**Background**

Builders of engine assembly lines buy their transport ready-made and fit it into their lines. They need a low driverless tow vehicle that drives under a roller cart and moves it between stations. The cart and its engine pallet belong to the set. On the pallet, fitters complete a 280 kg car engine with its transmission.

**Goals**

- Tow 800 kg, cart and pallet included, at 30 m/min or more, equally well in both directions.
- Climb 2° ramps and follow magnetic floor tape round curves of 1,000 mm radius.
- Stop within 10 mm of a mark.
- Couple and uncouple without help.
- Let the pallet roll on and off at one end, but never by itself.
- Let a fitter turn the engine by hand and hold it at each quarter turn, with the crankshaft 750 to 950 mm above the floor.
- Drive for an hour at full load between charges.
- Let people push the stopped vehicle away by hand.

**Constraints**

- The stations' rollers have their tops 382 mm above the floor.
- The vehicle must also pass under the line builders' other carts, through an opening 480 mm wide and 190 mm high. It may be 2,400 mm long.
- The engine rests on five lugs with 21 mm bores, two of them 155 mm and three 215 mm below the crankshaft.
- The line's chargers reach in from the side with two contacts, 28 mm apart and centred 100 mm above the floor.
- Floors are oily in places and uneven by 5 mm.
- Supply is 24 V. ISO 3691-4 applies, as people work beside the vehicle.
- Volume is 240 sets a year, at a works cost of 15,000 euros or less per set.
- The maker is a sheet-metal and machining shop. There is no money for press dies or casting patterns, and its deburring drum takes pieces up to 300 mm long.

## Design

**How hard the tyres must pull**

I expect the vehicle to weigh 170 kg, so 970 kg moves in all. I allow 5.4 % of the weight for castors and floor joints: 970 × 9.81 × 0.054 = 510 N on the level. A 2° ramp adds 970 × 9.81 × sin 2° = 330 N, which makes 840 N. For an emergency stop I design the coupling for 3 kN, which is 800 kg braked at 3.75 m/s².

**Where 382 mm of height goes**

A 60 mm roller, a 7 mm gap and a 90 mm beam leave a tunnel 225 mm high. The coupling's guides hang down to 182 mm. The vehicle is 168 mm high, so 14 mm stays free.

| Choice | Taken | Rejected, and why |
|---|---|---|
| Drive | Two swivelling units with two driven wheels each | One unit: 2 × 12.6 N m / 0.06 m = 420 N, below the 510 N for level floor |
| Steering | Speed difference between a unit's wheels | Steering motors: two more geared drives, against the cost aim |
| Motors | Ahead of and behind the axle, with chains | In line on the axle: 2 × 150 mm of motor against 152 mm between the cheeks |
| Tow pins | Raised by a spring, lowered by a motor | Raised by a motor: a missed socket would stall it |

**The drive unit**

Each wheel has a 150 W gearmotor with 7.7 N m at its 18:1 gearhead. A 15 to 25 tooth chain brings this to 12.6 N m after losses. Four wheels of 120 mm give 4 × 12.6 / 0.06 = 840 N, just what the ramp asks. At 93 rpm they run 35 m/min. Each wheel turns on two sealed 6004 bearings. The tyres are nitrile, because of the oil.

A crossed roller bearing only 15 mm high carries each unit under an 8 mm arm. Below it, a shaft along the direction of travel lets the unit rock 3.1° each way, so both tyres stay on the floor.

The cart stands on its own castors and puts no weight on the tyres, so springs must press them down. Four steel weights on the frame help to keep the vehicle's castors on the floor against these springs. Each arm has two springs of about 88 N. They act 417 mm from the hinge and the wheels 192 mm from it, so they add 2 × 88 × 417 / 192 = 380 N. With the units' own weight, I estimate 1,305 N on all four tyres. The hinge lies only 36 mm above the floor, so each newton of a unit's pull shifts 36 / 192 = 0.19 N of its wheel load.

**Coupling, and letting go**

The 30 mm pins are C45, induction hardened. The socket is 57.5 mm above the middle of the upper bush, where the bored pin has a section modulus of 2,307 mm³: 3,000 × 57.5 / 2,307 = 75 MPa, against the 305 MPa at which normalised C45 yields. Guides on the cart catch a pin 19 mm off line and centre it to 1.5 mm. The front pin pulls through a block between rubber pads; the rear one only steers.

A worm gearmotor with a 26 mm crank lowers each pin. An equal one lifts each arm by a shoe 466 mm from the hinge. It raises the shoe 27 mm and so the tyres 27 × 192 / 466 = 11 mm, and the vehicle then stands on its castors. This takes about 290 N × 25 mm = 7.3 N m of the 10 N m rated.

**Cart, pallet and turntable**

On an uneven floor two of the cart's castors may carry nearly all of the 800 kg, so each is rated 500 kg. Twelve rollers carry the pallet against two padded stops. A dog then rises into a slot of the pallet by the weight of its lever.

In reverse the vehicle's recessed scanner sees nothing nearer than 355 mm behind the cart at the tunnel and 395 mm at its outer edge, so someone who stepped in there from the side would be missed. A guard of welded plate at each rear corner fills this patch to 10 mm short of the view. It makes the cart 385 mm longer, and leaves docking lugs at the front only.

The engine stands on five pegged posts on a round table. It turns by hand on a slewing ring, and a 12 mm plunger locks it in one of four blocks.

**Plates, bars and one rubber mould**

At 240 sets a year without press dies or patterns, most pieces are flat plate, folded sheet or turned bar. Pieces over 300 mm don't fit the drum, so the side walls, the hood tops, the cart's guards and the pallet's plate have their edges broken by machine.

| Pieces | Material | Process |
|---|---|---|
| Frame, covers, arms | S235, 3 to 8 mm | Laser, brake; frame welded |
| Hoods | DC01, 2 mm | Laser, brake, weld |
| Cheeks, cross plates, cranks | S235, 8 and 12 mm | Laser, ream, tap |
| Tongues, rocker wings, latch dog | S355 | Laser |
| Pin guides, socket block, lift shoes | Wear steel, 450 HB | Laser |
| Shafts, hubs, swivel posts, pin housings | C45 | Turning |
| Tow pins | C45 | Turning, hardening, grinding, chrome |
| Shields by the tape sensors | Stainless 304 | Laser |
| Tyres | Nitrile | Moulded onto the hubs |
| Cart beams | S235 box section | Sawing, drilling, welding |
| Cart's rear guards | S235, 3 and 5 mm | Laser, brake; welded to the end beam |
| Charging bars and their insulator | Copper, acetal | Laser |

Motors, bearings, chains, castors, rollers, battery, scanners and switchgear are bought.

**Power, signals and stopping**

A 24 V, 40 Ah battery lies in a tub between the units. Power runs along one wall and signals along the other, with a separate safety cable to each end. The cables of each unit's motors and tape sensors share a 12 mm sleeve that lies in one turn round the swivel bearing, so it can follow 90° each way.

Each end has a safety scanner, a contact edge and a stop button. A safety relay cuts the drivers' torque, the brake coils and the contactor. The brakes close without power: 0.5 N m × 30 × 4 / 0.06 m = 1,000 N, against 330 N on the ramp. On oil the tyres may slide first: this hold takes a friction of up to 330 / 1,305 = 0.25.

**Building and reaching it**

The frame is welded and coated first. Drive units and pin modules are built on the bench, raised into it from below and plugged in. Hoods and bumpers follow, then the tub's electrics, the battery and the covers. For service, the battery, the pins and the drive units each have their own screwed cover, and the hoods' tops come off to reach the motor drivers.

**Check**

| Target | Verdict |
|---|---|
| 800 kg towed | Met on a dry, level floor: 840 N rated against 510 N. That needs a friction of 510 / 1,305 = 0.39 on average and about 0.42 at the trailing unit; rubber on dry concrete gives about 0.6 to 0.8. Oily patches are to be tested. Cart, pallet and engine take about 665 kg of it |
| 30 m/min both ways | Met: 35 m/min |
| 2° ramp | Missed on oily floor. Full load needs a friction of 840 / 1,305 = 0.65 on average and about 0.73 at the trailing unit, so the tyres may slip even on a clean, dry ramp. The motors' rated pull of 840 N leaves no margin there either. For grip here, on oily level floor and in braking, the vehicle must carry part of the cart's weight, on springs that are tightened only under the cart, or they would lift it off its castors when it drives alone; a test on oil must show how much. These springs must be slackened before the tyres are lifted, as larger lift motors don't fit; room for what tightens them must still be found. For a short time each wheel gives 25 N m, so 4 × 25 / 0.06 = 1,670 N in all; how long a ramp the motors stand is to be tested. If the ramp meets the floor at sharp edges, its crest takes 15 of the 20 mm under the frame, and its foot up to 11 of the 14 mm under the cart's guides. With 5 mm of unevenness they may touch, so these edges must be rounded; the buyer must be asked whether they are |
| 1,000 mm curves | Swivels 560 mm from the middle need 34° and have 90°; tape following to be tested |
| Stop within 10 mm | To be tested; pin play takes 1 mm and the pads up to 4 mm |
| Coupling by itself | To be tested |
| Pallet on and off at one end, held | Shown in layout only: stops behind, self-catching dog in front, whose tip passes right through the pallet's plate. Whether the dog's 16 mm shaft and its rail hold the loaded pallet in an emergency stop must still be worked out |
| Quarter turns | Met; the exhaust's far end swings about 1,010 mm from the table's centre and needs free floor. Left across, it could hit people beside the moving cart. The cart has no power for a sensor, so unless the exhaust points to the rear, the table itself must press the front tow pin part of the way down, through pallet and cart, and the pin's switch must then stop the vehicle. The pin stands 45 mm from the table's axis, so rods can pass inside the slewing ring; the cam that presses them, and how they meet between pallet and cart, must still be worked out |
| Crankshaft height | Met: 845 mm |
| One hour's driving | To be tested; 960 Wh against 510 N × 0.58 m/s = 300 W at the wheels, before losses and electronics |
| Pushing by hand | Met: tyres lift 11 mm, and 170 × 9.81 × 0.054 = 90 N rolls the vehicle on its castors. With a flat battery, 24 V must first be put on the charging bars |
| Rollers at 382 mm | Met: axles at 352 mm, plus 30 mm of radius |
| Five engine lugs | Met: 20 mm pegs at both heights |
| 480 × 190 mm opening, 2,400 mm length | Met: 420 × 168 mm with the pins down, 2,100 mm long |
| Charger contacts | Met: bars 28 mm apart, centred at 100 mm |
| 5 mm uneven floor | Met: wheels drop 10 mm and rise 13 mm; a 5 mm dip costs a unit about 110 N of its 650 N |
| 24 V supply | Met: battery, motors and controls are all rated 24 V |
| ISO 3691-4 | Missed while the exhaust can stand across the moving cart. Going forward, the recessed scanner also can't see a patch up to 105 mm long ahead of each front corner of the cart; someone who steps in from the side there is missed. A guard there would keep the cart off the stations, so a wider view for the front scanner must be worked out. In reverse the cart's rear guards fill this patch. Going forward, they swing out where a curve begins: their corners lie 420 mm behind the rear swivel, so they reach 420 × sin 34° + 457 × cos 34° = 614 mm from the tape, about 155 mm past the cart's side. The front scanner's field is wide enough for someone who stands there, but someone who steps up later is missed, so the floor there must be marked. The rest is to be tested |
| 240 a year, no press dies or patterns | Met for the metal pieces; the rubber ones need a tyre mould and simple steel-rule dies |
| 15,000 euros | Not costed; parts and labour must be priced before release. Served by steering without motors, flat laser-cut pieces and bought drives |

The model that follows doesn't yet have the table's push on the tow pin, the extra load on the tyres or the front scanner's wider view. We can't release it without them.

design.py (build123d, millimetres) builds the pieces and their assembly, and ends with product, the parts list, where each made piece names the folder of its shop programs. Part 1 of 5:

FILE: design.py
"""Ultra-low two-way tunnel AGV, coupled to its roller cart with an engine on a pallet.

x runs across, y along (the nose is at -y), z up. The rear drive, pin and hood are the front ones turned about z.
"""
import math

from build123d import *


LENGTH, WIDTH, HEIGHT, CLEARANCE = 2100, 420, 168, 20
SKIN, SHEET, WALL, PLATE, SLAB = 2, 3, 5, 8, 12  # stock thicknesses
CLEAR = {3: 3.4, 4: 4.5, 5: 5.5, 6: 6.6, 8: 9, 10: 11}  # ISO 273 clearance holes
COARSE, FINE = {3: 0.5, 4: 0.7, 5: 0.8, 6: 1, 8: 1.25, 10: 1.5}, {16: 0.75, 20: 1.5, 22: 1}  # thread pitches
PITCHES = {**COARSE, **FINE}
SINK = 2.24  # ISO 10642 head, in thread diameters
CLINCH_HOLE = 6.4  # for an M5 clinch nut
SENSOR_M, SENSOR_PITCH = 8, 1  # the thread of the proximity switches (IEC 60947-5-2) and of the sensor plugs (IEC 61076-2-104)
SENSOR_PLUG_D, SENSOR_PLUG_L, SENSOR_PLUG_NOSE, SENSOR_SOCKET = 10, 26, 6, 8

# Frame
SIDE = WIDTH / 2
INNER = SIDE - WALL
TOP = HEIGHT - SHEET
FLANGE = 32  # the side walls' top flange
RIM = SIDE - FLANGE
WALL_END, TOE_END, TOE_TOP = 905, 985, 80
ARCH_FOOT, ARCH_END, ARCH_SLOPE, ARCH_TOP = 150, 755, 53, 100  # cut-out beside each drive unit
TUB_END = ARCH_FOOT + ARCH_SLOPE
TUB_LIP, DRAINS, DRAIN_D = 120, (186, 260), 8
TUB_FLOOR = CLEARANCE + SHEET
BULKHEAD_Y = 760
BRIDGE_END = 372
BRIDGE_Z = TOP - PLATE
DECK_END = 900
TRUNK_X, TRUNK_Z, SAFETY_X, SAFETY_Z = 184, 140, 152, 145  # cable ways through the bulkheads
GROMMET_HOLE = 24
WEIGHT, WEIGHT_X, WEIGHT_Z, WEIGHT_SCREWS = (70, 70, 100), 166, 22, [(0, 24), (0, 56)]  # the cart puts no load on the tyres
COVER_HALF, COVER_GAP, COVER_SCREW_X, COVER_INSET, COVER_HOLE = 201, 1, 188, 25, 4.8
SEAMS = (TUB_END + PLATE / 2, BRIDGE_END - 4, BULKHEAD_Y + PLATE / 2)  # between the covers
COVER_SCREW_Y = (SEAMS[0] - COVER_INSET, SEAMS[0] + COVER_INSET, SEAMS[1] - COVER_INSET, SEAMS[1] + COVER_INSET, SEAMS[2] - COVER_INSET)

# Castors: wheel, tread, height, plate, bolt pattern, trail, hub, axle, race, sheet
CASTOR = dict(d=75, tread=25, high=100, plate=(77, 67), bolts=(61.5, 51.5), trail=30, hub=32, axle=8, race=50, t=2.5)
CART_CASTOR = dict(d=125, tread=50, high=170, plate=(138, 110), bolts=(105, 80), trail=50, hub=60, axle=15, race=78, t=8, leg=6)  # welded fork
CASTOR_X, CASTOR_Y = 133, 845
DECK_TOP = CASTOR["high"] + PLATE

# Hood and bumper
NOSE_Y, NOSE_HALF = 925, 185
BROW_Y, BROW_CORNER, BROW_FLAT, BROW_Z = 970, 950, 70, 128
BROW_ANGLE = math.degrees(math.atan2(BROW_Y - BROW_CORNER, NOSE_HALF - BROW_FLAT))
LAMP_Z = (BROW_Z + TOP) / 2
BUTTON_X, BLINKER_X = 108, 156
LENS_W, LENS_Z, LENS_BACK = 72, TOP, 32  # the run lamp wraps over the hood's edge
SPANNER_D, SPANNER_HALF, PANEL_NUT = 34, 174, (25, 3)  # room for a box spanner on each panel nut
WINDOW_HALF, WINDOW_TOP, RECESS_HALF, RECESS_Y = 95, 123, 60, 862
SILL_Z = 24  # the bumper's deck
VENT_Z, VENT_LENGTH, VENT_WIDTH = 112, 48, 6
PANEL_HOLE, PANEL_THREAD = 22.3, 22  # IEC 60947-5-1 mounting hole
PUCK_X, PUCK_Y = 122, 887
BUTTON_DEPTH, LAMP_DEPTH, PUCK_DEPTH = 30, 22, 20  # behind the panel
HOOD_SCREW_Y, HOOD_SCREW_Z = 882, (122, 142)
LID_SCREW_Y = (790, 880)
DISPLAY_X, DISPLAY_Y, DISPLAY_L, DISPLAY_W = 122, 822, 80, 50  # in the rear hood
BUMPER_ANGLE, BUMPER_R = 15, 680
SHIM = 1  # takes up the welded frame's width
BAND_HALF = INNER - SHIM
BUMPER_APEX = TOE_END + BAND_HALF * math.tan(math.radians(BUMPER_ANGLE))
BUMPER_CENTRE = BUMPER_APEX - BUMPER_R / math.cos(math.radians(BUMPER_ANGLE))
BUMPER_SCREW_Y, BUMPER_Z, EDGE_LEAD_Z = (938, 962), 50, 30
EDGE_DEPTH, EDGE_HEIGHT, EDGE_RAIL, EDGE_RUN, EDGE_SCREWS = 34, 50, 8, 24, (-12, 0, 12)
SCANNER_Y, SCANNER_PITCH, SCANNER_W, SCANNER_H, SCANNER_LEAD_Z = 908, 36, 80, 95, 56
DRIVER_X, DRIVER_Y, TERMINAL_Y = 146, 846, 782

# Drive unit, about its swivel axis
UNIT_Y, TRACK, WHEEL_D, WHEEL_W, HUB_D = 560, 260, 120, 40, 100
AXLE_Z, AXLE_D, AXLE_WAIST = WHEEL_D / 2, 20, 25
BEARING_D, BEARING_W, SPACER_D, SPACER_L, CAP_T = 42, 12, 26, 16, 8  # 6004 ball bearings
CHEEK_X, CHEEK_HALF, CHEEK_TOP, SHIELD_TOP = 76, 131, 109, 106
BEARING_X = (CHEEK_X + PLATE + SPACER_L, CHEEK_X + PLATE + 2 * SPACER_L + BEARING_W)
STACK_X = BEARING_X[1] + BEARING_W
HUB_BOSS, HUB_SPIGOT, HUB_BOLTS, HUB_BORE = 66, 44, 56, BEARING_D - 0.02
PITCH, CHAIN_ROLLER, TOOTH_W, LINKS, WHEEL_TEETH, MOTOR_TEETH = 9.525, 6.35, 5.3, 38, 25, 15  # ISO 606 06B-1
CHAIN_X = BEARING_X[0] - TOOTH_W / 2
CHAIN_CENTRES = 84.36  # gives 38 pitches
MOTOR_Z, MOTOR_SQUARE, MOTOR_BOLTS, MOTOR_BOSS, MOTOR_SHAFT = 63, 80, 94, 34, 15  # 80 mm gearhead flange
MOTOR_Y = math.sqrt(CHAIN_CENTRES ** 2 - (MOTOR_Z - AXLE_Z) ** 2)
GEARHEAD_L, STATOR_L, BRAKE_L, KEY_AT = 45, 65, 40, 30
ROCK_Z, PIVOT_D, RUNNING = 90, 16, 0.04
BUSH_D, BUSH_L, BUSH_FLANGE, BUSH_LIP, END_PLAY = 22, 16, 28, 3, 0.2
POST_D, POST_FLAT, POST_FOOT, POST_FLANGE, STUB_D, STUB_TOP = 52, 21, 73.9, 80, 10, 21.5
CROSS_Y = POST_FLAT + BUSH_LIP + END_PLAY
CROSS_Z, CROSS_SCREW_Z = (40, 103), (50, 94)
SHIELD_SCREW_Z, GUARD_X, GUARD_SCREW_Y = (39.5, 86.5), (86, 106), (45, 90)
PAN_HALF, PAN_Y, PAN_NOSE, PAN_LIP, PAN_SCREW_Y = 108, (-106, 114), (72, 140), 15, (-12, 70)  # the cable tray
TAPE_Z, TAPE_PITCH, TAPE_LEAD_X = 34, 110, 44
JUNCTION, JUNCTION_X, JUNCTION_Z, JUNCTION_SCREW_Z, JUNCTION_SEAT = (34, 18, 78), -13, 48, (68, 90), 13  # on the shield that faces the hinge
MOTOR_SOCKET_Z, TAPE_SOCKET_Z, MOTOR_PLUG, MOTOR_PLUG_NOSE = (78, 100), (58, 119), (13, 24), (10, 10)  # for the near and the far lead; diameter, length
MOTOR_LEAD_D, SLEEVE_D = 8, 12  # 1.5 mm2 for each phase and 0.25 mm2 for each other core
GLAND, GLAND_OFF, LEAD_SLOT = (11, 4), 29, (40, 72, 48)  # at a corner of the stator; in the shield: from, to, floor
CLIP_X, CLIP_D, CLIP_T = -66, 12, 1.2  # holds the far leads under the cross plate
WING_HALF, WING_TIP, ROCKER_X, ROCKER = 20, 62, 52, (40, 30, 8)  # rubber buffers: diameter, height, tapped depth; each is pressed 0.5 mm onto the axle
SLEW_BORE, SLEW_D, SLEW_W, SLEW_TRACK, SLEW_INNER, SLEW_OUTER = 55, 120, 15, 85, 65, 105  # crossed roller bearing
ARM_Z, ARM_HALF, PRONG_X, PRONG_TIP, SEAT_Z, KNEE_Y, KNEE_ANGLE = 132, 110, 55, 268, 82, 152, 60
SLEW_Z = ARM_Z - SKIN - SLEW_W
HINGE_Z, ARM_SHAFT_D, HINGE_FLAT, HINGE_SCREW_X = 36, 20, 8, (-85, -25, 25, 85)  # low, so that 1 N of pull shifts only 0.19 N of wheel load
HINGE_Y = UNIT_Y - BULKHEAD_Y + HINGE_FLAT
HINGE_DOWEL_X, HINGE_DOWEL, HINGE_DOWEL_SEAT = 55, (8, 24), 7.98
PILLOW_X, PILLOW_W, PILLOW_R, PILLOW_HEAD, PILLOW_SCREW_Y = 110, 15, 16, (4, 56), (15, 45)
PILLOW_SKIM, PILLOW_TAP, PILLOW_DOWEL, PILLOW_DOWEL_Y, PILLOW_DOWEL_SEAT = 0.5, 15, (6, 16), 30, (5.98, 9)
PILLOW_NOTCH = (100, 128, 66)  # in the end bulkhead: from, to, top
HINGE_FLAT_END = PILLOW_NOTCH[0] + 2
ARM_SCREWS = [(s * (PILLOW_X + PILLOW_W / 2), HINGE_Y + y) for s in (1, -1) for y in PILLOW_SCREW_Y]
ARM_DOWELS = [(s * (PILLOW_X + PILLOW_W / 2), HINGE_Y + PILLOW_DOWEL_Y) for s in (1, -1)]
SKIM_END, PILLOW_TOP = HINGE_Y + PILLOW_HEAD[1] + 2, ARM_Z + PILLOW_SKIM - HINGE_Z
DOWEL_R, DOWEL_D, DOWEL_L, DOWEL_SEAT, SWIVEL = 20, 10, 24, 9.98, 90
ANGLE_SCREWS, ANGLE_T, MAGNET_SEAT, SADDLE, SADDLE_OFF = [(10, -14), (-10, -14)], 6, (6.1, 0.5), (40, -74), 14
PAN_SADDLE = (34, -95)
DOCK_X, DOCK_Z, DOCK_H, UNIT_PLUG_X, ANGLE_PLUG_X = (-109, -4), 154, 20, -40, -96  # the terminal row's sockets for the drive unit
UNIT_PLUG, UNIT_PLUG_NOSE, UNIT_PLUG_SCREWS, UNIT_PLUG_EXIT = (67, 48, 19), (53, 6, 11), 61.1, (33, 37)  # D-sub of shell size 5, IEC 60807-3
SPRING_X, SPRING_Y, SPRING_D, SPRING_WIRE, PILOT_D, PILOT_L = 82, 335, 40, 3, 31, 19
SPRING_L, SPRING_FREE, SPRING_COILS, SHOE_H = BRIDGE_Z - SEAT_Z - PLATE, 105, 7, 16  # 1305 N on the tyres and 390 N on the castors
ARM_DROP, ARM_RISE, ROCK = -3, 3.85, 3.1  # degrees to the stops

# Tow pin and lift
PIN_Y, PIN_D, PIN_STROKE, PIN_STEP, PIN_TAIL, PIN_BORE, PIN_DEEP = 315, 30, 50, 25, 11, 18, 70
PIN_BUFFER, ROLLER_FREE = (PIN_D - 1, 44, 4), 2  # a rubber washer, stretched onto the pin, stops it this far short of the crank's roller
THROW, CRANK_Z, LIFT_X, FOLLOWER_D, FOLLOWER_W = (PIN_STROKE + ROLLER_FREE) / 2, 73.5, 70, 19, 11
PIN_CRANK_X, FOLLOWER_SPACER = -THROW, (8.4, 15, 3)  # beside the pin, so that a driver reaches the follower
TONGUE_TOP, TONGUE_T = CRANK_Z + THROW - FOLLOWER_D / 2 - ROLLER_FREE, 6
HOUSING_D, HOUSING_FLANGE, HOUSING_LIP, HOUSING_BOLTS, GUIDE_D, GUIDE_L, WIPER_D, WIPER_L = 48, 90, 10, 70, 34, 30, 40, 5
HOUSING_FOOT = TONGUE_TOP + PIN_BUFFER[2]
CARRIER_Y, CARRIER_X, CARRIER_SCREW_X, CARRIER_SCREW_Y = 257, (-87, 132), (-70, 22, 115), 234
FOOT_TOP, ROD_D, ROD_L, ROD_OFF, ROD_TAP = CLEARANCE + WALL, 10, 68, 32, 13
FOOT_X, FOOT_RELIEF = (-12, 20), (6, 34)  # the slots beside the foot's bend: width, top
PIN_SPRING_D, PIN_SPRING_WIRE, PIN_SPRING_COILS, PIN_SPRING_FREE = 17, 1.5, 35, 210  # 35 N with the pin up and 55 N with it down; pin and tongue weigh 8 N
PIN_SPRING_L = TONGUE_TOP - PIN_TAIL + PIN_DEEP - FOOT_TOP
WORM_SHAFT, CRANK_GAP, CRANK_HUB, CRANK_TIP, CRANK_FLAG = 12, 2, 30, 18, (10, 44)
CRANK_KEY, KEY_SEAT, KEYWAY = 4, 3.5, 7.8  # DIN 6885: width, and from the axis the floor in the shaft and in the hub
WORM_HOLES = [(x, y) for x in (18, -46) for y in (-21, 21)]
TONGUE_EDGE = WALL + CRANK_GAP + SLAB + 1  # from the carrier's back
SWITCH_R, SWITCH_L, SWITCH_GAP = 39, 30, 1  # 1.6 mm is assured on steel
READER_X, READER_Z, READER_W, READER_PITCH = 106, 32, 52, 26
LOOM_X, LOOM_Z, LOOM_BOX, LOOM_SCREWS, LOOM_SEAT, LOOM_WINDOW = 24, 133, (60, 44, 30), 34, 40, (56, 28)
LOOM_THREAD, LOOM_RING, LOOM_PLUG_L = (16, 7), (20, 26), 38
LEAD_X, LEAD_Y = 12, (16, 36)  # the loom box's sockets for motors, switches and reader

# Battery and electrics
BATTERY, STRAP_W, STRAP_STUD_X = (180, 280, 125), 40, 105
PAD, PAD_SQUEEZE = (160, STRAP_W, 6), 2  # foam under the strap
TRAY_X, TRAY_HALF, TRAY_T = (96, 197), 142, 6
TRAY_STUDS = [(132, 0), (170, -66)], [(136, 0), (166, 0)]  # under the power tray and under the board tray
TUB_STUDS = [(s * x, s * y) for s, studs in zip((1, -1), TRAY_STUDS) for x, y in [(STRAP_STUD_X, 0), *studs]]
TRAY_TOP = TUB_FLOOR + TRAY_T
BOARD_W, BOARD_L, BOARD_T, BOARD_INSET, BOARD_X, BOARD_Y, STANDOFF_L = 90, 112, 1.6, 5, 147, 81, 8
PLUGS = {"supply": (36, 0), "front": (-37, -23), "rear": (-37, 23), "fore": (0, -48), "aft": (0, 48)}  # keyed sockets on the boards
BOARD_HOLES = [(x * (BOARD_W / 2 - BOARD_INSET), y * (BOARD_L / 2 - BOARD_INSET)) for x in (-1, 1) for y in (-1, 1)]
EAR = 5  # from a case to the screw in its ear
CASES = {"driver": (84, 60, 24), "terminals": (230, 16, 44), "fuse": (64, 26, 30), "block": (36, 48, 36),
         "contactor": (40, 44, 46), "converter": (80, 28, 56), "branch": (36, 26, 40)}  # length between the ears, width, height
SOCKETS = {"safety": (106, SAFETY_Z, 7), "trunk": (90, TRUNK_Z, 9), "driver": (76, 120, 7), "motor": (62, 120, MOTOR_LEAD_D), "blinker": (74, 148, 3), "button": (64, LAMP_Z, 3),
           "puck": (54, 136, 3), "lamp": (44, LAMP_Z, 3), "scanner": (21, 118, 5), "edge": (8, 118, 3.5)}  # on each half of a terminal row: x, z, cable
SWITCHGEAR = {"fuse": (139, 100), "block": (165, 39), "contactor": (167, -20), "converter": (110, 76), "branch": (176, -110)}
RELAY, RELAY_AT, CLAMP_W = (45, 101, 114), (126.5, -94), 6  # width, length, and height above the rail
DIN_RAIL, DIN_RAIL_L, DIN_PITCH = (35, 27, 7.5), 60, 25  # EN 60715 TH35: over the flanges, over the hat, height
ISOLATOR_Y, ISOLATOR, ISOLATOR_SCREWS, ISOLATOR_BOSS, ISOLATOR_POLES = 146, (56, 55), 44, 44, (43, 21)  # in the right wall, between the cart's castors
CHARGE_Z, CHARGE_WINDOW, CHARGE_BAR, CHARGE_PITCH, CHARGE_BOLTS, INSULATOR_SCREWS, INSULATOR_T = 100, (146, 60), (130, 18), 28, 90, (170, 56), 8
CHARGE_SLEEVE, LUG_REACH, LUG_BARREL = 8, 20, 7  # brass sleeves keep the plastic out of the contacts' clamp

# Cart, about its own middle
CART_Y, CART_L, CART_W, CART_TOP = -145, 1480, 920, 315
BEAM_W, BEAM_H, SIDE_BEAM_H, BEAM_WALL, BEAM_R = 50, 90, 80, 4, 6
TUNNEL_HALF, TUNNEL_TOP, CROSS_BEAM_Y = 235, CART_TOP - BEAM_H, 475
END_BEAM_Y = (CART_L - BEAM_W) / 2
SKIRT_W, SKIRT_FOOT, SKIRT_SCREW_Z, RIVET_Z, RIVET_HOLE, SKIRT_PITCH, SWEEPER_Z = CART_W / 2 - TUNNEL_HALF, 35, 207, 45, 5.2, 90, (4, 56)
BOX_L = CART_L / 2 - CROSS_BEAM_Y + BEAM_W / 2 - 2 * SKIN
BOX_X, BOX_Y = TUNNEL_HALF + SKIRT_W / 2, CART_L / 2 - SKIN - BOX_L / 2
LUG_X, LUG = 325, (30, 25, 80)
SOCKET_Z, SOCKET_W, SOCKET_L, SOCKET_HOLE, SOCKET_WINDOW = 192, 160, 1140, PIN_D + 2, (38, 46)
SOCKET_Y = (SOCKET_HOLE - PIN_D) / 2  # the towed cart trails by its play
RAMP_W, RAMP_L, RAMP_RISE = 100, 100, 30
FUNNEL_T, FUNNEL_L, FUNNEL_LAND, FUNNEL_THROAT, FUNNEL_MOUTH, FUNNEL_W = 10, 200, 50, PIN_D + 3, PIN_D + 38, 92
SOCKET_BLOCK, SOCKET_FRAME, SOCKET_SCREWS = (100, 60, 15), (128, 162, 16), (80, 124)
BUFFER_PAD, PAD_PRELOAD, PAD_TRAVEL = (90, 20, 12), 1, 4  # 70 Shore A, 400 N/mm
RAIL_L, RAIL_X, RAIL_H, RAIL_BOLT_X, RAIL_BOLT_Y = 1460, 405, 95, 38, range(-660, 661, 165)
LANE_X, LANE_H, LANE_BOLT_X, LANE_BOLT_Y, GUIDE_BAR, GUIDE_BAR_L = 145, 62, 28, (-END_BEAM_Y, END_BEAM_Y), 20, 1360
ROLLER_D, ROLLER_Z, ROLLER_AXLE, ROLLER_PITCH, ROLLERS = 60, 352, 15, 240, 6
ROLLER_Y = [(k - (ROLLERS - 1) / 2) * ROLLER_PITCH for k in range(ROLLERS)]
ROLLER_HALF, ROLLER_TAP = (RAIL_X - LANE_X) / 2, 15
BOSS_D, BOSS_L = 16, 12  # tapped bosses in the beams, for the rails' bolts
LANE_FOOT, GUIDE_SCREW_Y = 45, range(-660, 661, 264)
GUSSET, GUSSET_Y = (40, 67), range(-400, 576, 325)
STRIKER_Y, GRIP_D, GRIP_SPAN, GRIP_TOP = -520, 20, 170, 470
LATCH_Y, LATCH_Z, LATCH_OPEN, LATCH_PLAY = STRIKER_Y + GRIP_SPAN / 2, 350, 12, 0.5  # the side lever's shaft crosses the left lane to a dog under the pallet
LATCH_D, LATCH_HUB, LATCH_PIN, LATCH_WASHER = PIVOT_D - 0.2, (30, 50), 5, (17, 30, 3)  # b11, so that the two webs needn't be in line
DOG_X, DOG_WAIST, DOG_TIP, DOG_TAIL, DOG_BELLY = LANE_X - WALL - BUSH_LIP - LATCH_PLAY - LATCH_WASHER[2], 40, (110, 56), (-50, -35), (45, 60)
STRIKER_X = RAIL_X + WALL + BUSH_LIP + LATCH_PLAY + LATCH_HUB[1]
LATCH_ENDS, LATCH_PIN_X = (DOG_X - SLAB - 4, STRIKER_X + PLATE), (DOG_X - SLAB / 2, STRIKER_X - LATCH_HUB[1] / 2)

# Pallet and engine
PALLET_Y, PALLET_L, PALLET_W, PALLET_T, RUNNER_X, RUNNER_L, RUNNER = -120, 1440, 766, 10, 275, 1340, (80, 12)
PALLET_Z = ROLLER_Z + ROLLER_D / 2 + RUNNER[1]
STOP_Y, STOP_TOP = PALLET_Y + RUNNER_L / 2, PALLET_Z - 2  # the runners meet the stops where the latch's dog finds its slot
TABLE_Y, TABLE_D, TABLE_T, TABLE_Z, COLUMN_T = -360, 760, 15, 470, 25
RING_BORE, RING_TRACK, RING_D, RING_W, RING_H, RING_INNER, RING_OUTER, RING_SINK = 144, 197, 250, 35, 41, 166, 228, 9  # the table's slewing ring
INDEX_R, INDEX_ANGLE, INDEX_THREAD, INDEX_PIN, INDEX_TRAVEL, INDEX_BLOCK = 345, -30, (20, 33), 12, 12, (50, 45)  # locks each quarter turn
STANDS, MOUNTS = [(-250, -10), (70, -120)], [(322, 0), (-60, 298), (120, 298)]
STAND_D, STAND_FOOT, STAND_BOLTS, STAND_L = 50, 105, 80, 190
MOUNT_D, MOUNT_L, MOUNT_FOOT, MOUNT_PAD = 70, 85, (115, 35), (80, 25)
PEG_D, PEG_L, PEG_TAP, LUG_T = 20, 35, 22, 45  # on each stand, in a lug of the engine
BUFFER_X, BUFFER_Y, BUFFER, BUFFER_PITCH = 335, 670, (60, 60, 25), 32
KNOB_X, KNOB_Y = (-130, -40), -795  # to pull the pallet by hand
TAG, TAG_X, PUSH_PLATE, PUSH_X = (110, 45, 5), 80, (64, 40, PLATE), 190
PUSH_Y = PALLET_Y - (PALLET_L - PUSH_PLATE[1]) / 2
CATCH, CATCH_PLAY, CATCH_PITCH, CATCHES = (30, 52), 6, 150, 3  # the dog's slots; the second and third catch a pallet that has stopped short
CRANKSHAFT = (30, -520, 845)  # where it leaves the block

UP, DOWN, RIGHT, LEFT, AFT, FORE = (0, 0, 1), (0, 0, -1), (1, 0, 0), (-1, 0, 0), (0, 1, 0), (0, -1, 0)
CUT, KEEP = Mode.SUBTRACT, Mode.INTERSECT
HANGING = (Align.CENTER, Align.CENTER, Align.MAX)
BOTH = (1, -1)


# ---------------------------------------------------------------- features

def outline(corners, plane=Plane.XY):
    """A flat face through corners (u, v) or (u, v, radius)."""
    spots, runs = [Vector(*c[:2]) for c in corners], []
    for k, corner in enumerate(corners):
        here = spots[k]
        if len(corner) < 3 or not corner[2]:
            runs.append([here])
            continue
        back, on = (spots[k - 1] - here).normalized(), (spots[(k + 1) % len(spots)] - here).normalized()
        half = math.acos(back.dot(on)) / 2
        tangent, crown = corner[2] / math.tan(half), corner[2] / math.sin(half) - corner[2]
        runs.append([here + back * tangent, here + (back + on).normalized() * crown, here + on * tangent])
    edges = []
    for run, following in zip(runs, runs[1:] + runs[:1]):
        if len(run) == 3:
            edges.append(Edge.make_three_point_arc(*run))
        if (following[0] - run[-1]).length > 1e-6:
            edges.append(Edge.make_line(run[-1], following[0]))
    return plane * Face(Wire(edges))


def mirrored(half):
    """The corners of a whole outline from those of its right half."""
    return half + [(-c[0], *c[1:]) for c in reversed(half) if c[0]]


def oblong(u0, u1, v0, v1, r=0):
    return [(u0, v0, r), (u1, v0, r), (u1, v1, r), (u0, v1, r)]


def folded(path, t):
    """The section of a bent sheet. The metal lies left of the path; a corner's third number is its inside radius, else t."""
    ways = [(Vector(*b[:2]) - Vector(*a[:2])).normalized() for a, b in zip(path, path[1:])]
    near, far = [], []
    for corner, a, b in zip(path, ways[:1] + ways, ways + ways[-1:]):
        r, turn = corner[2] if len(corner) > 2 else t, a.cross(b).Z
        radii = (0, 0) if abs(turn) < 1e-9 else (r + t, r) if turn > 0 else (r, r + t)
        shift = Vector(-a.Y - b.Y, a.X + b.X) * (t / (1 + a.dot(b)))
        near.append((*corner[:2], radii[0]))
        far.append((corner[0] + shift.X, corner[1] + shift.Y, radii[1]))
    return near + far[::-1]


def prism(corners, low, high, plane=Plane.XY, mode=Mode.ADD):
    """Extrudes an outline from low to high along its plane's normal."""
    extrude(outline(corners, plane.offset(low)), amount=high - low, dir=plane.z_dir, mode=mode)


def turned(corners, mode=Mode.ADD):
    """Revolves half a section (radius, z) about z."""
    revolve(outline(corners, Plane.XZ), Axis.Z, mode=mode)


def rods(d, spots, way, length, mode=Mode.ADD):
    with Locations(*[Plane(spot, z_dir=way) for spot in spots]):
        Cylinder(d / 2, length, align=(Align.CENTER, Align.CENTER, Align.MIN), mode=mode)


def holes(d, spots, way, depth, sink=0):
    """Holes that enter at the spots, with a 90 degree countersink if it is given."""
    rods(d, spots, way, depth, CUT)
    if sink:
        with Locations(*[Plane(spot, z_dir=way) for spot in spots]):
            Cone(sink / 2, d / 2, (sink - d) / 2, align=(Align.CENTER, Align.CENTER, Align.MIN), mode=CUT)


def sunk(m, spots, way, depth):
    holes(CLEAR[m], spots, way, depth, SINK * m)


def circle(d, count, first=0):
    return [(d / 2 * math.cos(a), d / 2 * math.sin(a)) for a in (math.radians(first + k * 360 / count) for k in range(count))]


def grid(across, along):
    return [(x * across / 2, y * along / 2) for x in BOTH for y in BOTH]


def hexagon(flats):
    return circle(flats / math.cos(math.pi / 6), 6)


def sleeve(bore, d, low, high, edge=0):
    """Half the section of a ring or, with no bore, of a pin; its outer edges are chamfered."""
    outer = [(d / 2 - edge, low), (d / 2, low + edge), (d / 2, high - edge), (d / 2 - edge, high)] if edge else [(d / 2, low), (d / 2, high)]
    return [(bore / 2, low), *outer, (bore / 2, high)]


# ---------------------------------------------------------------- frame and covers

def make_side_wall():
    with BuildPart() as wall:
        prism(folded([(0, CLEARANCE), (0, TOP), (-FLANGE, TOP)], WALL), -TOE_END, TOE_END, Plane.XZ)
        for s in BOTH:
            prism(oblong(s * WALL_END, s * LENGTH, TOE_TOP, 2 * TOP, 5), -2 * FLANGE, 1, Plane.YZ, CUT)
            arch = [(ARCH_FOOT, CLEARANCE), (TUB_END, ARCH_TOP, 10), (ARCH_END - ARCH_SLOPE, ARCH_TOP, 10), (ARCH_END, CLEARANCE)]
            prism([(s * c[0], *c[1:]) for c in arch], -2 * WALL, 1, Plane.YZ, CUT)
        holes(4, [(COVER_SCREW_X - SIDE, s * y, TOP) for s in BOTH for y in COVER_SCREW_Y], DOWN, WALL)
        holes(3, [(COVER_SCREW_X - SIDE, s * y, TOP) for s in BOTH for y in LID_SCREW_Y], DOWN, WALL)
        sunk(5, [(0, s * HOOD_SCREW_Y, z) for s in BOTH for z in HOOD_SCREW_Z] + [(0, s * y, BUMPER_Z) for s in BOTH for y in BUMPER_SCREW_Y], LEFT, WALL)
    return wall.part


def make_charging_wall():
    with BuildPart() as wall:
        add(make_side_wall())
        with BuildSketch(Plane.YZ):
            with Locations((0, CHARGE_Z)):
                RectangleRounded(*CHARGE_WINDOW, 6)
        extrude(amount=-WALL, mode=CUT)
        sunk(5, [(0, y, CHARGE_Z + z) for y, z in grid(*INSULATOR_SCREWS)], LEFT, WALL)
        holes(ISOLATOR_BOSS + 0.6, [(0, ISOLATOR_Y, CHARGE_Z)], LEFT, WALL)
        sunk(4, [(0, ISOLATOR_Y + y, CHARGE_Z + z) for y, z in grid(ISOLATOR_SCREWS, ISOLATOR_SCREWS)], LEFT, WALL)
    return wall.part


def bulkhead(foot):
    """A cross wall, notched for the side walls' flanges, with ways for both trunks and the safety cable."""
    prism(mirrored([(INNER, foot), (INNER, TOP - 2 * WALL - 1), (INNER - WALL - 1, TOP - WALL), (RIM, TOP - WALL), (RIM, TOP)]), 0, PLATE, Plane.XZ)
    holes(GROMMET_HOLE, [(s * TRUNK_X, 0, TRUNK_Z) for s in BOTH] + [(SAFETY_X, 0, SAFETY_Z)], FORE, PLATE)


def make_tub_bulkhead():
    with BuildPart() as plate:
        bulkhead(ARCH_TOP)
        with BuildSketch(Plane.XZ):
            with Locations((LOOM_X, LOOM_Z)):
                RectangleRounded(*LOOM_WINDOW, 8)  # a finger's room on each side of the loom's plug
        extrude(amount=PLATE, mode=CUT)
    return plate.part


def make_end_bulkhead():
    """The drive unit rises into it: two flared slots take the dowels of the arm's shaft."""
    (inner, outer, top), slot = PILLOW_NOTCH, HINGE_DOWEL[0] / 2 + 0.1
    with BuildPart() as plate:
        bulkhead(CLEARANCE)
        prism(oblong(DOCK_X[0] - 2, DOCK_X[1] + 2, DOCK_Z - DOCK_H / 2 - 2, 2 * TOP, 4), 0, PLATE, Plane.XZ, CUT)  # the terminal row's sockets look through here
        for s in BOTH:
            prism(oblong(s * inner, s * outer, 0, top, 5), 0, PLATE, Plane.XZ, CUT)
            prism(mirrored([(slot + 3, CLEARANCE), (slot, CLEARANCE + 6), (slot, HINGE_Z + slot, slot)]), 0, PLATE, Plane.XZ.shift_origin((s * HINGE_DOWEL_X, 0, 0)), CUT)
            holes(CLEAR[8], [(s * WEIGHT_X + x, 0, WEIGHT_Z + z) for x, z in WEIGHT_SCREWS], FORE, PLATE)
        holes(CLEAR[6], [(x, 0, HINGE_Z) for x in HINGE_SCREW_X], FORE, PLATE)
    return plate.part


def make_traction_weight():
    with BuildPart() as weight:
        add(make_block(WEIGHT))
        holes(8, [(x, -WEIGHT[1] / 2, z) for x, z in WEIGHT_SCREWS], AFT, 19)
    return weight.part


def make_tub():
    with BuildPart() as tub:
        prism(folded(mirrored([(-TUB_END, TUB_LIP), (-TUB_END, ARCH_TOP), (-ARCH_FOOT, CLEARANCE)]), SHEET), -INNER, INNER, Plane.YZ)
        holes(5, [(x, y, TUB_FLOOR) for x, y in TUB_STUDS], DOWN, SHEET)  # M5 clinch studs
        holes(DRAIN_D, [(x, y, TUB_FLOOR) for x, y in grid(*DRAINS)], DOWN, SHEET)
    return tub.part


def make_bridge():
    """Takes the tow pin's pull and the suspension springs; its origin is on the pin."""
    with BuildPart() as bridge:
        prism(oblong(-RIM, RIM, PIN_Y - BRIDGE_END, PIN_Y - TUB_END - PLATE), 0, PLATE)
        holes(HOUSING_D + 0.4, [(0, 0, PLATE)], DOWN, PLATE)
        sunk(8, [(x, y, PLATE) for x, y in circle(HOUSING_BOLTS, 4, 45)], DOWN, PLATE)
        sunk(6, [(s * SPRING_X, PIN_Y - SPRING_Y, PLATE) for s in BOTH], DOWN, PLATE)
        sunk(5, [(x, PIN_Y - CARRIER_SCREW_Y, PLATE) for x in CARRIER_SCREW_X], DOWN, PLATE)
    return bridge.part


def make_castor_deck():
    """Its origin lies between the castors. It is notched for the scanner's tray and the bumper's leads."""
    back, front = CASTOR_Y - BULKHEAD_Y - PLATE, CASTOR_Y - DECK_END
    notch, slot = CASTOR_Y - RECESS_Y + 6, CASTOR_Y - TERMINAL_Y - 24
    with BuildPart() as deck:
        prism(mirrored([(26, slot, 5), (26, notch, 5), (WINDOW_HALF + 2, notch, 5), (WINDOW_HALF + 2, front, 5), (INNER, front), (INNER, back)]), 0, PLATE)
        holes(8, [(s * CASTOR_X + x, y, 0) for s in BOTH for y, x in grid(*CASTOR["bolts"])], UP, PLATE)
        holes(4, [(x, CASTOR_Y - DRIVER_Y + y, 0) for x, y in grid(2 * DRIVER_X, ears("driver"))]
              + [(s * ears("terminals") / 2, CASTOR_Y - TERMINAL_Y, 0) for s in BOTH], UP, PLATE)
    return deck.part


def cover(length):
    prism(oblong(-COVER_HALF, COVER_HALF, (COVER_GAP - length) / 2, (length - COVER_GAP) / 2, 2), 0, SHEET)
    holes(COVER_HOLE, [(x, y, SHEET) for x, y in grid(2 * COVER_SCREW_X, length - 2 * COVER_INSET)], DOWN, SHEET, 4 * SINK)


def make_battery_cover():
    with BuildPart() as lid:
        cover(2 * SEAMS[0])
    return lid.part


def make_pin_cover():
    with BuildPart() as lid:
        cover(SEAMS[1] - SEAMS[0])
        holes(HOUSING_D + 2, [(0, (SEAMS[0] + SEAMS[1]) / 2 - PIN_Y, 0)], UP, SHEET)
    return lid.part


def make_drive_cover():
    with BuildPart() as lid:
        cover(SEAMS[2] - SEAMS[1])
    return lid.part


def make_grommet():
    with BuildPart() as grommet:
        r = GROMMET_HOLE / 2
        turned([(r - 3, -3, 1), (r + 3, -3, 2), (r + 3, 0), (r, 0), (r, PLATE), (r + 1, PLATE), (r - 1, PLATE + 3), (r - 3, PLATE + 3, 1)])
    return grommet.part


# ---------------------------------------------------------------- hood and bumper; their origin is on the floor under the nose

BROW_PLAN = [(BROW_FLAT, NOSE_Y - BROW_Y), (NOSE_HALF, NOSE_Y - BROW_CORNER), (NOSE_HALF, 0)]
LENS_NOTCH = oblong(-LENS_W / 2 - 0.3, LENS_W / 2 + 0.3, -BROW_Y, NOSE_Y - BROW_Y + LENS_BACK + 0.3, 5)


def on_brow(x):
    """A place on the brow's face, with z pointing out of it."""
    back = max(abs(x) - BROW_FLAT, 0) * math.tan(math.radians(BROW_ANGLE))
    return Pos(x, NOSE_Y - BROW_Y + back, LAMP_Z) * Rot(0, 0, math.copysign(BROW_ANGLE, x) if back else 0) * Rot(90, 0, 0)


def on_bumper(angle):
    """A place on the bumper band's face, with z pointing out of it."""
    return Pos(0, NOSE_Y - BUMPER_CENTRE, BUMPER_Z) * Rot(0, 0, angle) * Pos(0, -BUMPER_R, 0) * Rot(90, 0, 0)


def make_nose_panel():
    corner, screw_y = INNER - NOSE_HALF, NOSE_Y - HOOD_SCREW_Y
    with BuildPart() as panel:
        prism(folded(mirrored([(-INNER, screw_y + 12), (-INNER, corner), (-NOSE_HALF, 0)]), SKIN), SILL_Z + 1, TOP)
        prism(oblong(-WINDOW_HALF, WINDOW_HALF, 0, WINDOW_TOP, 5), -SKIN, 0, Plane.XZ, CUT)
        prism(oblong(-SPANNER_HALF, SPANNER_HALF, LAMP_Z - SPANNER_D / 2, 2 * TOP, 3), -SKIN, 0, Plane.XZ, CUT)  # behind the lamps and buttons
        for s in BOTH:
            for low, high in ((SILL_Z, HOOD_SCREW_Z[0] - 9), (HOOD_SCREW_Z[1] + 10, TOP)):  # leaves a tab inside each side wall
                prism([(s * (INNER + 2), corner - 8), (s * (INNER + 2), 80), (s * (INNER - 8), 80), (s * (INNER - 8), corner + 2)], low, high, mode=CUT)
            with BuildSketch(Plane((s * (NOSE_HALF + corner / 2), corner / 2, VENT_Z), x_dir=UP, z_dir=(s, -1, 0))):
                SlotOverall(VENT_LENGTH, VENT_WIDTH)
            extrude(amount=-SKIN, mode=CUT)
            holes(CLINCH_HOLE, [(s * INNER, screw_y, z) for z in HOOD_SCREW_Z], (-s, 0, 0), SKIN)
    return panel.part


def make_brow():
    with BuildPart() as brow:
        prism(folded(mirrored([(-x, y) for x, y in reversed(BROW_PLAN)]), SKIN), BROW_Z, TOP)
        with Locations(*[on_brow(x) for x in (-BLINKER_X, -BUTTON_X, 0, BUTTON_X, BLINKER_X)]):
            Cylinder(PANEL_HOLE / 2, 3 * SKIN, mode=CUT)
    return brow.part


def make_soffit():
    with BuildPart() as soffit:
        prism(mirrored([(*BROW_PLAN[0], 2 * SKIN), (*BROW_PLAN[1], 2 * SKIN), BROW_PLAN[2]]), 0, SKIN)
    return soffit.part


def make_front_hood_top():
    with BuildPart() as top:
        prism(mirrored([*[(x, y, 2 * SKIN) for x, y in BROW_PLAN], (COVER_HALF, COVER_HALF - NOSE_HALF, 4), (COVER_HALF, NOSE_Y - SEAMS[2] - COVER_GAP / 2, 2)]), 0, SKIN)
        holes(PANEL_HOLE, [(s * PUCK_X, NOSE_Y - PUCK_Y, 0) for s in BOTH], UP, SKIN)
        sunk(3, [(s * COVER_SCREW_X, NOSE_Y - y, SKIN) for s in BOTH for y in LID_SCREW_Y], DOWN, SKIN)
        prism(LENS_NOTCH, 0, SKIN, mode=CUT)
    return top.part


def make_rear_hood_top():
    with BuildPart() as top:
        add(make_front_hood_top())
        with BuildSketch():
            with Locations((DISPLAY_X, NOSE_Y - DISPLAY_Y)):
                RectangleRounded(DISPLAY_L + 0.6, DISPLAY_W + 0.6, 2)
        extrude(amount=SKIN, mode=CUT)
    return top.part


BUMPER_BAND = folded(mirrored([(-BAND_HALF, 0), (-BAND_HALF, NOSE_Y - TOE_END), (0, NOSE_Y - BUMPER_APEX, BUMPER_R - SHEET)]), SHEET)


def make_bumper_band():
    with BuildPart() as band:
        prism(BUMPER_BAND, CLEARANCE, TOE_TOP)
        for s in BOTH:
            holes(CLINCH_HOLE, [(s * BAND_HALF, NOSE_Y - y, BUMPER_Z) for y in BUMPER_SCREW_Y], (-s, 0, 0), SHEET)
        with Locations(*[on_bumper(a) for a in EDGE_SCREWS], on_bumper(0) * Pos(0, EDGE_LEAD_Z - BUMPER_Z)):
            Cylinder(CLEAR[5] / 2, 3 * SHEET, mode=CUT)
    return band.part


def make_bumper_deck():
    tail = mirrored([(SHEET - BAND_HALF, 8, 2), (-WINDOW_HALF, 8, 5), (-RECESS_HALF, NOSE_Y - RECESS_Y, 5)])
    with BuildPart() as deck:
        prism(BUMPER_BAND[len(BUMPER_BAND) // 2 + 1:-1] + tail, 0, SHEET)  # follows the band's inside
        holes(COVER_HOLE, [(s * SCANNER_PITCH / 2, NOSE_Y - SCANNER_Y, 0) for s in BOTH], UP, SHEET, 4 * SINK)
    return deck.part


def make_bumper_shim():
    """Drops over the two screws."""
    half = (BUMPER_SCREW_Y[1] - BUMPER_SCREW_Y[0]) / 2
    with BuildPart() as shim:
        with BuildSketch():
            add(outline(oblong(-half - 12, half + 12, -10, TOE_TOP - BUMPER_Z, 2)))
            with Locations((half, -10), (-half, -10)):
                SlotCenterToCenter(20, CLEAR[5], rotation=90, mode=CUT)
        extrude(amount=SHIM)
    return shim.part


def along_bumper(section):
    """Carries a section (out from the band, up) round the bumper's arc and along the flats at its ends."""
    ends = [Plane(on_bumper(s * BUMPER_ANGLE) * Rot(0, -90, 0)) for s in (-1, 1)]
    revolve(outline(section, ends[0]), Axis((0, NOSE_Y - BUMPER_CENTRE, 0), UP), 2 * BUMPER_ANGLE)
    prism(section, 0, EDGE_RUN, ends[0])
    prism(section, -EDGE_RUN, 0, ends[1])


def make_edge_rail():
    with BuildPart() as rail:
        along_bumper(oblong(0, EDGE_RAIL, -15, 15))
        with Locations(*[on_bumper(a) for a in EDGE_SCREWS]):
            Cylinder(2.5, 3 * EDGE_RAIL, mode=CUT)
    return rail.part


def make_contact_edge():
    half = EDGE_HEIGHT / 2
    with BuildPart() as edge:
        along_bumper([(0, -half), (EDGE_DEPTH, -half + 3, 8), (EDGE_DEPTH, -3, 8), (EDGE_RAIL, half, 4), (0, half), (0, 15), (EDGE_RAIL, 15), (EDGE_RAIL, -15), (0, -15)])
    return edge.part


def make_scanner_tray():
    deep, high = NOSE_Y - RECESS_Y, WINDOW_TOP - SILL_Z - 2
    with BuildPart() as tray:
        prism(folded(mirrored([(WINDOW_HALF - 2, 2 * SKIN), (RECESS_HALF, deep)]), SKIN), 4 * SKIN, high)
        prism(folded([(NOSE_Y - SCANNER_Y - SCANNER_W / 2, 0), (deep, 0), (deep, high)], SKIN), -SCANNER_W / 2, SCANNER_W / 2, Plane.YZ)
        holes(CLEAR[4], [(s * SCANNER_PITCH / 2, NOSE_Y - SCANNER_Y, 0) for s in BOTH], UP, SKIN)
        holes(16, [(-SOCKETS["scanner"][0], deep, SCANNER_LEAD_Z - SILL_Z)], FORE, SKIN)  # for its lead
    return tray.part


def make_scanner():
    """Its beam sweeps 94 mm above the floor, over the bumper."""
    half = SCANNER_W / 2
    with BuildPart() as scanner:
        prism(oblong(-half, half, -half, half, 10), 0, 54)
        turned([(0, 54), (29, 54), (34, 84), (36, 84), (36, SCANNER_H, 3), (0, SCANNER_H)])
        holes(4, [(s * SCANNER_PITCH / 2, 0, 0) for s in BOTH], UP, 9)
    return scanner.part


def barrel(depth):
    """The threaded body of a 22 mm panel device, behind the panel's face."""
    turned([(0, 0), (PANEL_THREAD / 2, 0), (PANEL_THREAD / 2, -13), (9, -13), (9, -depth), (0, -depth)])


def make_panel_nut():
    with BuildPart() as nut:
        prism(hexagon(PANEL_NUT[0]), -PANEL_NUT[1], 0)
        holes(PANEL_THREAD, [(0, 0, 0)], DOWN, PANEL_NUT[1])
    return nut.part


def make_push_button():
    with BuildPart() as button:
        barrel(BUTTON_DEPTH)
        turned([(0, 0), (12.5, 0), (12.5, 1), (10.5, 2.2), (8.5, 2.2), (8.5, 4, 1), (0, 4)])
    return button.part


def make_turn_lamp():
    with BuildPart() as lamp:
        prism(oblong(-24, 24, -13, 13, 5), 0, 7)
        fillet(lamp.edges().group_by(Axis.Z)[-1], 3)
        barrel(LAMP_DEPTH)
    return lamp.part


def make_run_lamp():
    with BuildPart() as lamp:
        prism(oblong(-LENS_W / 2, LENS_W / 2, -LENS_BACK, 8, 5), LAMP_Z - HEIGHT, 12, Plane.XZ)
        fillet(lamp.edges().group_by(Axis.Y)[-1], 1)
        prism(oblong(-LENS_W, LENS_W, -LENS_W, LENS_Z - LAMP_Z), -LENS_BACK, 0, mode=CUT)
        barrel(LAMP_DEPTH)
    return lamp.part


def make_puck(face):
    """A flush device in the hood's top: "sounder", "radio" or "key"."""
    with BuildPart() as puck:
        barrel(PUCK_DEPTH)
        turned([(0, 0), (15, 0), (14, 1), (0, 1)])
        if face == "sounder":
            holes(2.5, [(x, y, 1) for x, y in circle(12, 6)], DOWN, 3)
        if face == "key":
            prism(oblong(-5, 5, -1, 1), -10, 1, mode=CUT)
    return puck.part


def make_stop_button():
    with BuildPart() as button:
        barrel(BUTTON_DEPTH)
        turned([(0, 0), (12.5, 0), (12.5, 2), (8, 2), (8, 5), (13.5, 6), (13.5, 13, 4), (0, 13)])
    return button.part


def make_display():
    with BuildPart() as display:
        prism(oblong(-DISPLAY_L / 2, DISPLAY_L / 2, -DISPLAY_W / 2, DISPLAY_W / 2, 2), -14, 0)
        prism(oblong(-DISPLAY_L / 2 - 6, DISPLAY_L / 2 + 6, -DISPLAY_W / 2 - 6, DISPLAY_W / 2 + 6, 4), 0, 1)
    return display.part


# ---------------------------------------------------------------- castors; the plate's top is at z = 0 and the wheel trails at +y

def make_castor_plate(c):
    with BuildPart() as plate:
        with BuildSketch():
            RectangleRounded(*c["plate"][::-1], 6)
        extrude(amount=-c["t"])
        holes(CLEAR[8], [(x, y, 0) for y, x in grid(*c["bolts"])], DOWN, c["t"])
        turned([(0, -c["t"]), (c["race"] / 2 - 6, -c["t"]), (c["race"] / 2 - 2, -7), (5, -7), (5, -15.1), (8, -15.1), (7, -17), (0, -17)])  # race and king pin
    return plate.part


def make_castor_fork(c):
    axle_z, leg = c["d"] / 2 - c["high"], c["hub"] / 2 + c["t"]
    with BuildPart() as fork:
        prism(folded(mirrored([(leg, -c["high"]), (leg, c["t"] - 15)]), c["t"]), -c["d"], c["d"], Plane.XZ)
        prism([(-c["race"] / 2, -10), (-c["race"] / 2, -22), (c["trail"] - 6, axle_z - 12, 8), (c["trail"] + 15, axle_z - 12, 8), (c["race"] / 2, -22), (c["race"] / 2, -10)],
              -leg, leg, Plane.YZ, KEEP)
        turned([(0, -7), (c["race"] / 2 - 2, -7), (c["race"] / 2, -13), (0, -13)])
        holes(10.1, [(0, 0, 0)], DOWN, 20)
        rods(c["axle"], [(-leg, c["trail"], axle_z)], RIGHT, 2 * leg)
        for s in BOTH:
            prism(hexagon(1.6 * c["axle"]), 0, 5, Plane((s * leg, c["trail"], axle_z), z_dir=(s, 0, 0)))
    return fork.part


def make_castor_wheel(c):
    r, w, hub = c["d"] / 2, c["tread"] / 2, c["hub"] / 2 - 0.2
    half = [(c["axle"] / 2 + 0.05, hub), (c["axle"] + 1, hub), (c["axle"] + 1, w / 2), (0.66 * r, w / 2), (0.72 * r, w), (r, w, 4)]
    with BuildPart() as wheel:
        turned(half + [(p[0], -p[1], *p[2:]) for p in reversed(half)])
    return wheel.part


def make_cart_castor_plate(c):
    """The cart's heavy castor trails at -x."""
    with BuildPart() as plate:
        Box(*c["plate"], c["t"], align=HANGING)
        fillet(plate.edges().filter_by(Axis.Z), 10)
        with GridLocations(*c["bolts"], 2, 2):
            Hole(CLEAR[10] / 2)
        with Locations((0, 0, -c["t"])):
            Cylinder(0.42 * c["bolts"][1], 8, align=HANGING)  # upper race
    return plate.part

def make_cart_castor_fork(c):
    axle_z, crown, wide = c["d"] / 2 - c["high"], c["bolts"][0] / 2, c["hub"] + 2 * c["leg"]
    with BuildPart() as fork:
        with Locations((0, 0, -c["t"] - 8.2)):
            Cylinder(c["race"] / 2, 10, align=HANGING)
            Box(crown, wide, 10, align=HANGING)
        for y in (c["hub"] / 2, -wide / 2):
            with BuildSketch(Plane.XZ.offset(y)):
                with Locations((0, -c["t"] - 12)):
                    Rectangle(crown, 1, align=(Align.CENTER, Align.MAX))
                with Locations((-c["trail"], axle_z)):
                    Circle(1.3 * c["axle"])
                make_hull()
            extrude(amount=c["leg"])
        rods(c["axle"], [(-c["trail"], -wide / 2 - 10, axle_z)], AFT, wide + 20)
    return fork.part


def make_cart_castor_wheel(c):
    axle = Location((-c["trail"], 0, c["d"] / 2 - c["high"]), (90, 0, 0))
    with BuildPart() as wheel:
        with Locations(axle):
            Cylinder(c["d"] / 2, c["tread"])
        fillet(wheel.edges(), 4)
        with Locations(*[axle * Pos(0, 0, s * c["tread"] / 2) for s in BOTH]):
            Cylinder(0.38 * c["d"], c["tread"] / 2, mode=CUT)
        with Locations(axle):
            Cylinder(1.6 * c["axle"], c["hub"] - 1)
            Cylinder(c["axle"] / 2 + 0.1, c["hub"], mode=CUT)
    return wheel.part


# ---------------------------------------------------------------- suspension and swivel

def make_arm(skimmed=True):
    """Stands on two pillow blocks at its outer end, carries the swivel bearing, and steps down in two prongs under the springs."""
    drop, heel, ear = SEAT_Z - ARM_Z, HINGE_Y + PILLOW_HEAD[0], PILLOW_X + PILLOW_W + 5
    shin = -drop / math.tan(math.radians(KNEE_ANGLE))
    slack = math.degrees(0.5 / DOWEL_R)
    with BuildPart() as arm:
        prism(folded([(heel, 0), (KNEE_Y, 0, 10), (KNEE_Y + shin, drop, 10), (PRONG_TIP, drop)], PLATE), -ARM_HALF, ARM_HALF, Plane.YZ)
        prism(mirrored([(ear, heel, 4), (ear, HINGE_Y + PILLOW_HEAD[1], 10), (ARM_HALF, HINGE_Y + PILLOW_HEAD[1] + 35)]), 0, PLATE)
        prism(oblong(-PRONG_X, PRONG_X, 80, 2 * PRONG_TIP, 25), drop, PLATE, mode=CUT)
        prism(oblong(-45, 25, -150, SADDLE[1] + 10, 10), 0, PLATE, mode=CUT)  # the cable loop rises here
        with BuildSketch():
            Circle(STUB_D / 2 + 1.5)
            SlotArc(Edge.make_circle(DOWEL_R, start_angle=90 - SWIVEL + slack, end_angle=90 + SWIVEL - slack), DOWEL_D + 1)  # ends the swivel
        extrude(amount=PLATE, mode=CUT)
        sunk(5, [(x, y, PLATE) for x, y in circle(SLEW_OUTER, 8)], DOWN, PLATE)
        holes(3, [(x, y, 0) for x, y in ANGLE_SCREWS], UP, PLATE)
        holes(5, [(SADDLE[0], SADDLE[1] - SADDLE_OFF, 0)], UP, PLATE)
        holes(CLEAR[6], [(x, y, 0) for x, y in ARM_SCREWS], UP, PLATE)
        sunk(6, [(s * SPRING_X, UNIT_Y - SPRING_Y, drop) for s in BOTH], UP, PLATE)
        if skimmed:
            prism(oblong(-ear, ear, heel, SKIM_END), 0, PILLOW_SKIM, mode=CUT)  # one flat seat for both pillow blocks
            holes(PILLOW_DOWEL[0], [(x, y, 0) for x, y in ARM_DOWELS], UP, PLATE)
    return arm.part


def make_lift_shoe():
    """Stands across one prong's end. The lift's roller bears on its edge with 500 MPa, which would dent the arm."""
    with BuildPart() as shoe:
        prism(oblong(PRONG_X, ARM_HALF, 0, SHOE_H, 1), -SLAB, 0, Plane.XZ)
    return shoe.part


def double_ended(half):
    """Half the section of a shaft whose two ends are alike."""
    return [(r, -z) for r, z in reversed(half)] + half


JOURNAL = (PIVOT_D - RUNNING) / 2
ARM_SHOULDER, ARM_SHAFT_END = PILLOW_X - BUSH_LIP - END_PLAY, PILLOW_X + PILLOW_W
ARM_SHAFT = double_ended([(ARM_SHAFT_D / 2, ARM_SHOULDER), (JOURNAL, ARM_SHOULDER), (JOURNAL, ARM_SHAFT_END - 1), (JOURNAL - 1, ARM_SHAFT_END), (0, ARM_SHAFT_END)])


def make_arm_shaft():
    """Its flat is screwed to the end bulkhead; the pillow blocks shut it in by its shoulders."""
    with BuildPart() as shaft:
        turned(ARM_SHAFT)
        prism(oblong(-ARM_SHAFT_D, ARM_SHAFT_D, HINGE_FLAT, ARM_SHAFT_D), -HINGE_FLAT_END, HINGE_FLAT_END, mode=CUT)
        holes(6, [(0, HINGE_FLAT, x) for x in HINGE_SCREW_X], FORE, ARM_SHAFT_D)
        holes(HINGE_DOWEL_SEAT, [(0, HINGE_FLAT, s * HINGE_DOWEL_X) for s in BOTH], FORE, ARM_SHAFT_D)
    return shaft.part


def make_pillow_block(stock=0):
    """Reaches from the arm down to the hinge, outside the bogie's sweep; its origin is in the bore. The stock on its top is milled off, parallel to the bore."""
    r, top, (heel, toe) = PILLOW_R, PILLOW_TOP + stock, PILLOW_HEAD
    with BuildPart() as block:
        prism([(-r, -r, r - 1), (r - 4, -r, r - 1), (toe, PILLOW_TOP - 10, 10), (toe, top), (heel, top), (heel, 36, 10), (-r, r - 4, r - 1)], -PILLOW_W / 2, PILLOW_W / 2)
        for s in BOTH:
            holes(BUSH_D, [(0, 0, s * PILLOW_W / 2)], (0, 0, -s), PILLOW_W, BUSH_D + 1)  # H7 for the bush
        holes(6, [(y, top, 0) for y in PILLOW_SCREW_Y], FORE, PILLOW_TAP)
        holes(PILLOW_DOWEL_SEAT[0], [(PILLOW_DOWEL_Y, top, 0)], FORE, PILLOW_DOWEL_SEAT[1])
    return block.part


def make_pivot_bush():
    with BuildPart() as bush:
        turned([(PIVOT_D / 2, BUSH_LIP), (BUSH_FLANGE / 2, BUSH_LIP), (BUSH_FLANGE / 2, 0), (BUSH_D / 2, 0), (BUSH_D / 2, BUSH_LIP - BUSH_L + 0.4),
                (BUSH_D / 2 - 0.4, BUSH_LIP - BUSH_L), (PIVOT_D / 2, BUSH_LIP - BUSH_L)])
    return bush.part


def make_spring_pilot():
    with BuildPart() as pilot:
        turned(sleeve(6, PILOT_D, 0, PILOT_L, 1))
    return pilot.part


def make_tube(bore, d, length):
    with BuildPart() as tube:
        turned(sleeve(bore, d, 0, length))
    return tube.part


def make_suspension_spring():
    return make_tube(SPRING_D - 2 * SPRING_WIRE, SPRING_D, SPRING_L)


def make_bearing_shim():
    """Keeps the swivel bearing's inner ring clear of the arm."""
    with BuildPart() as shim:
        turned(sleeve(SLEW_TRACK + 7, SLEW_D, 0, SKIN))
        holes(CLEAR[5], [(x, y, 0) for x, y in circle(SLEW_OUTER, 8)], UP, SKIN)
    return shim.part
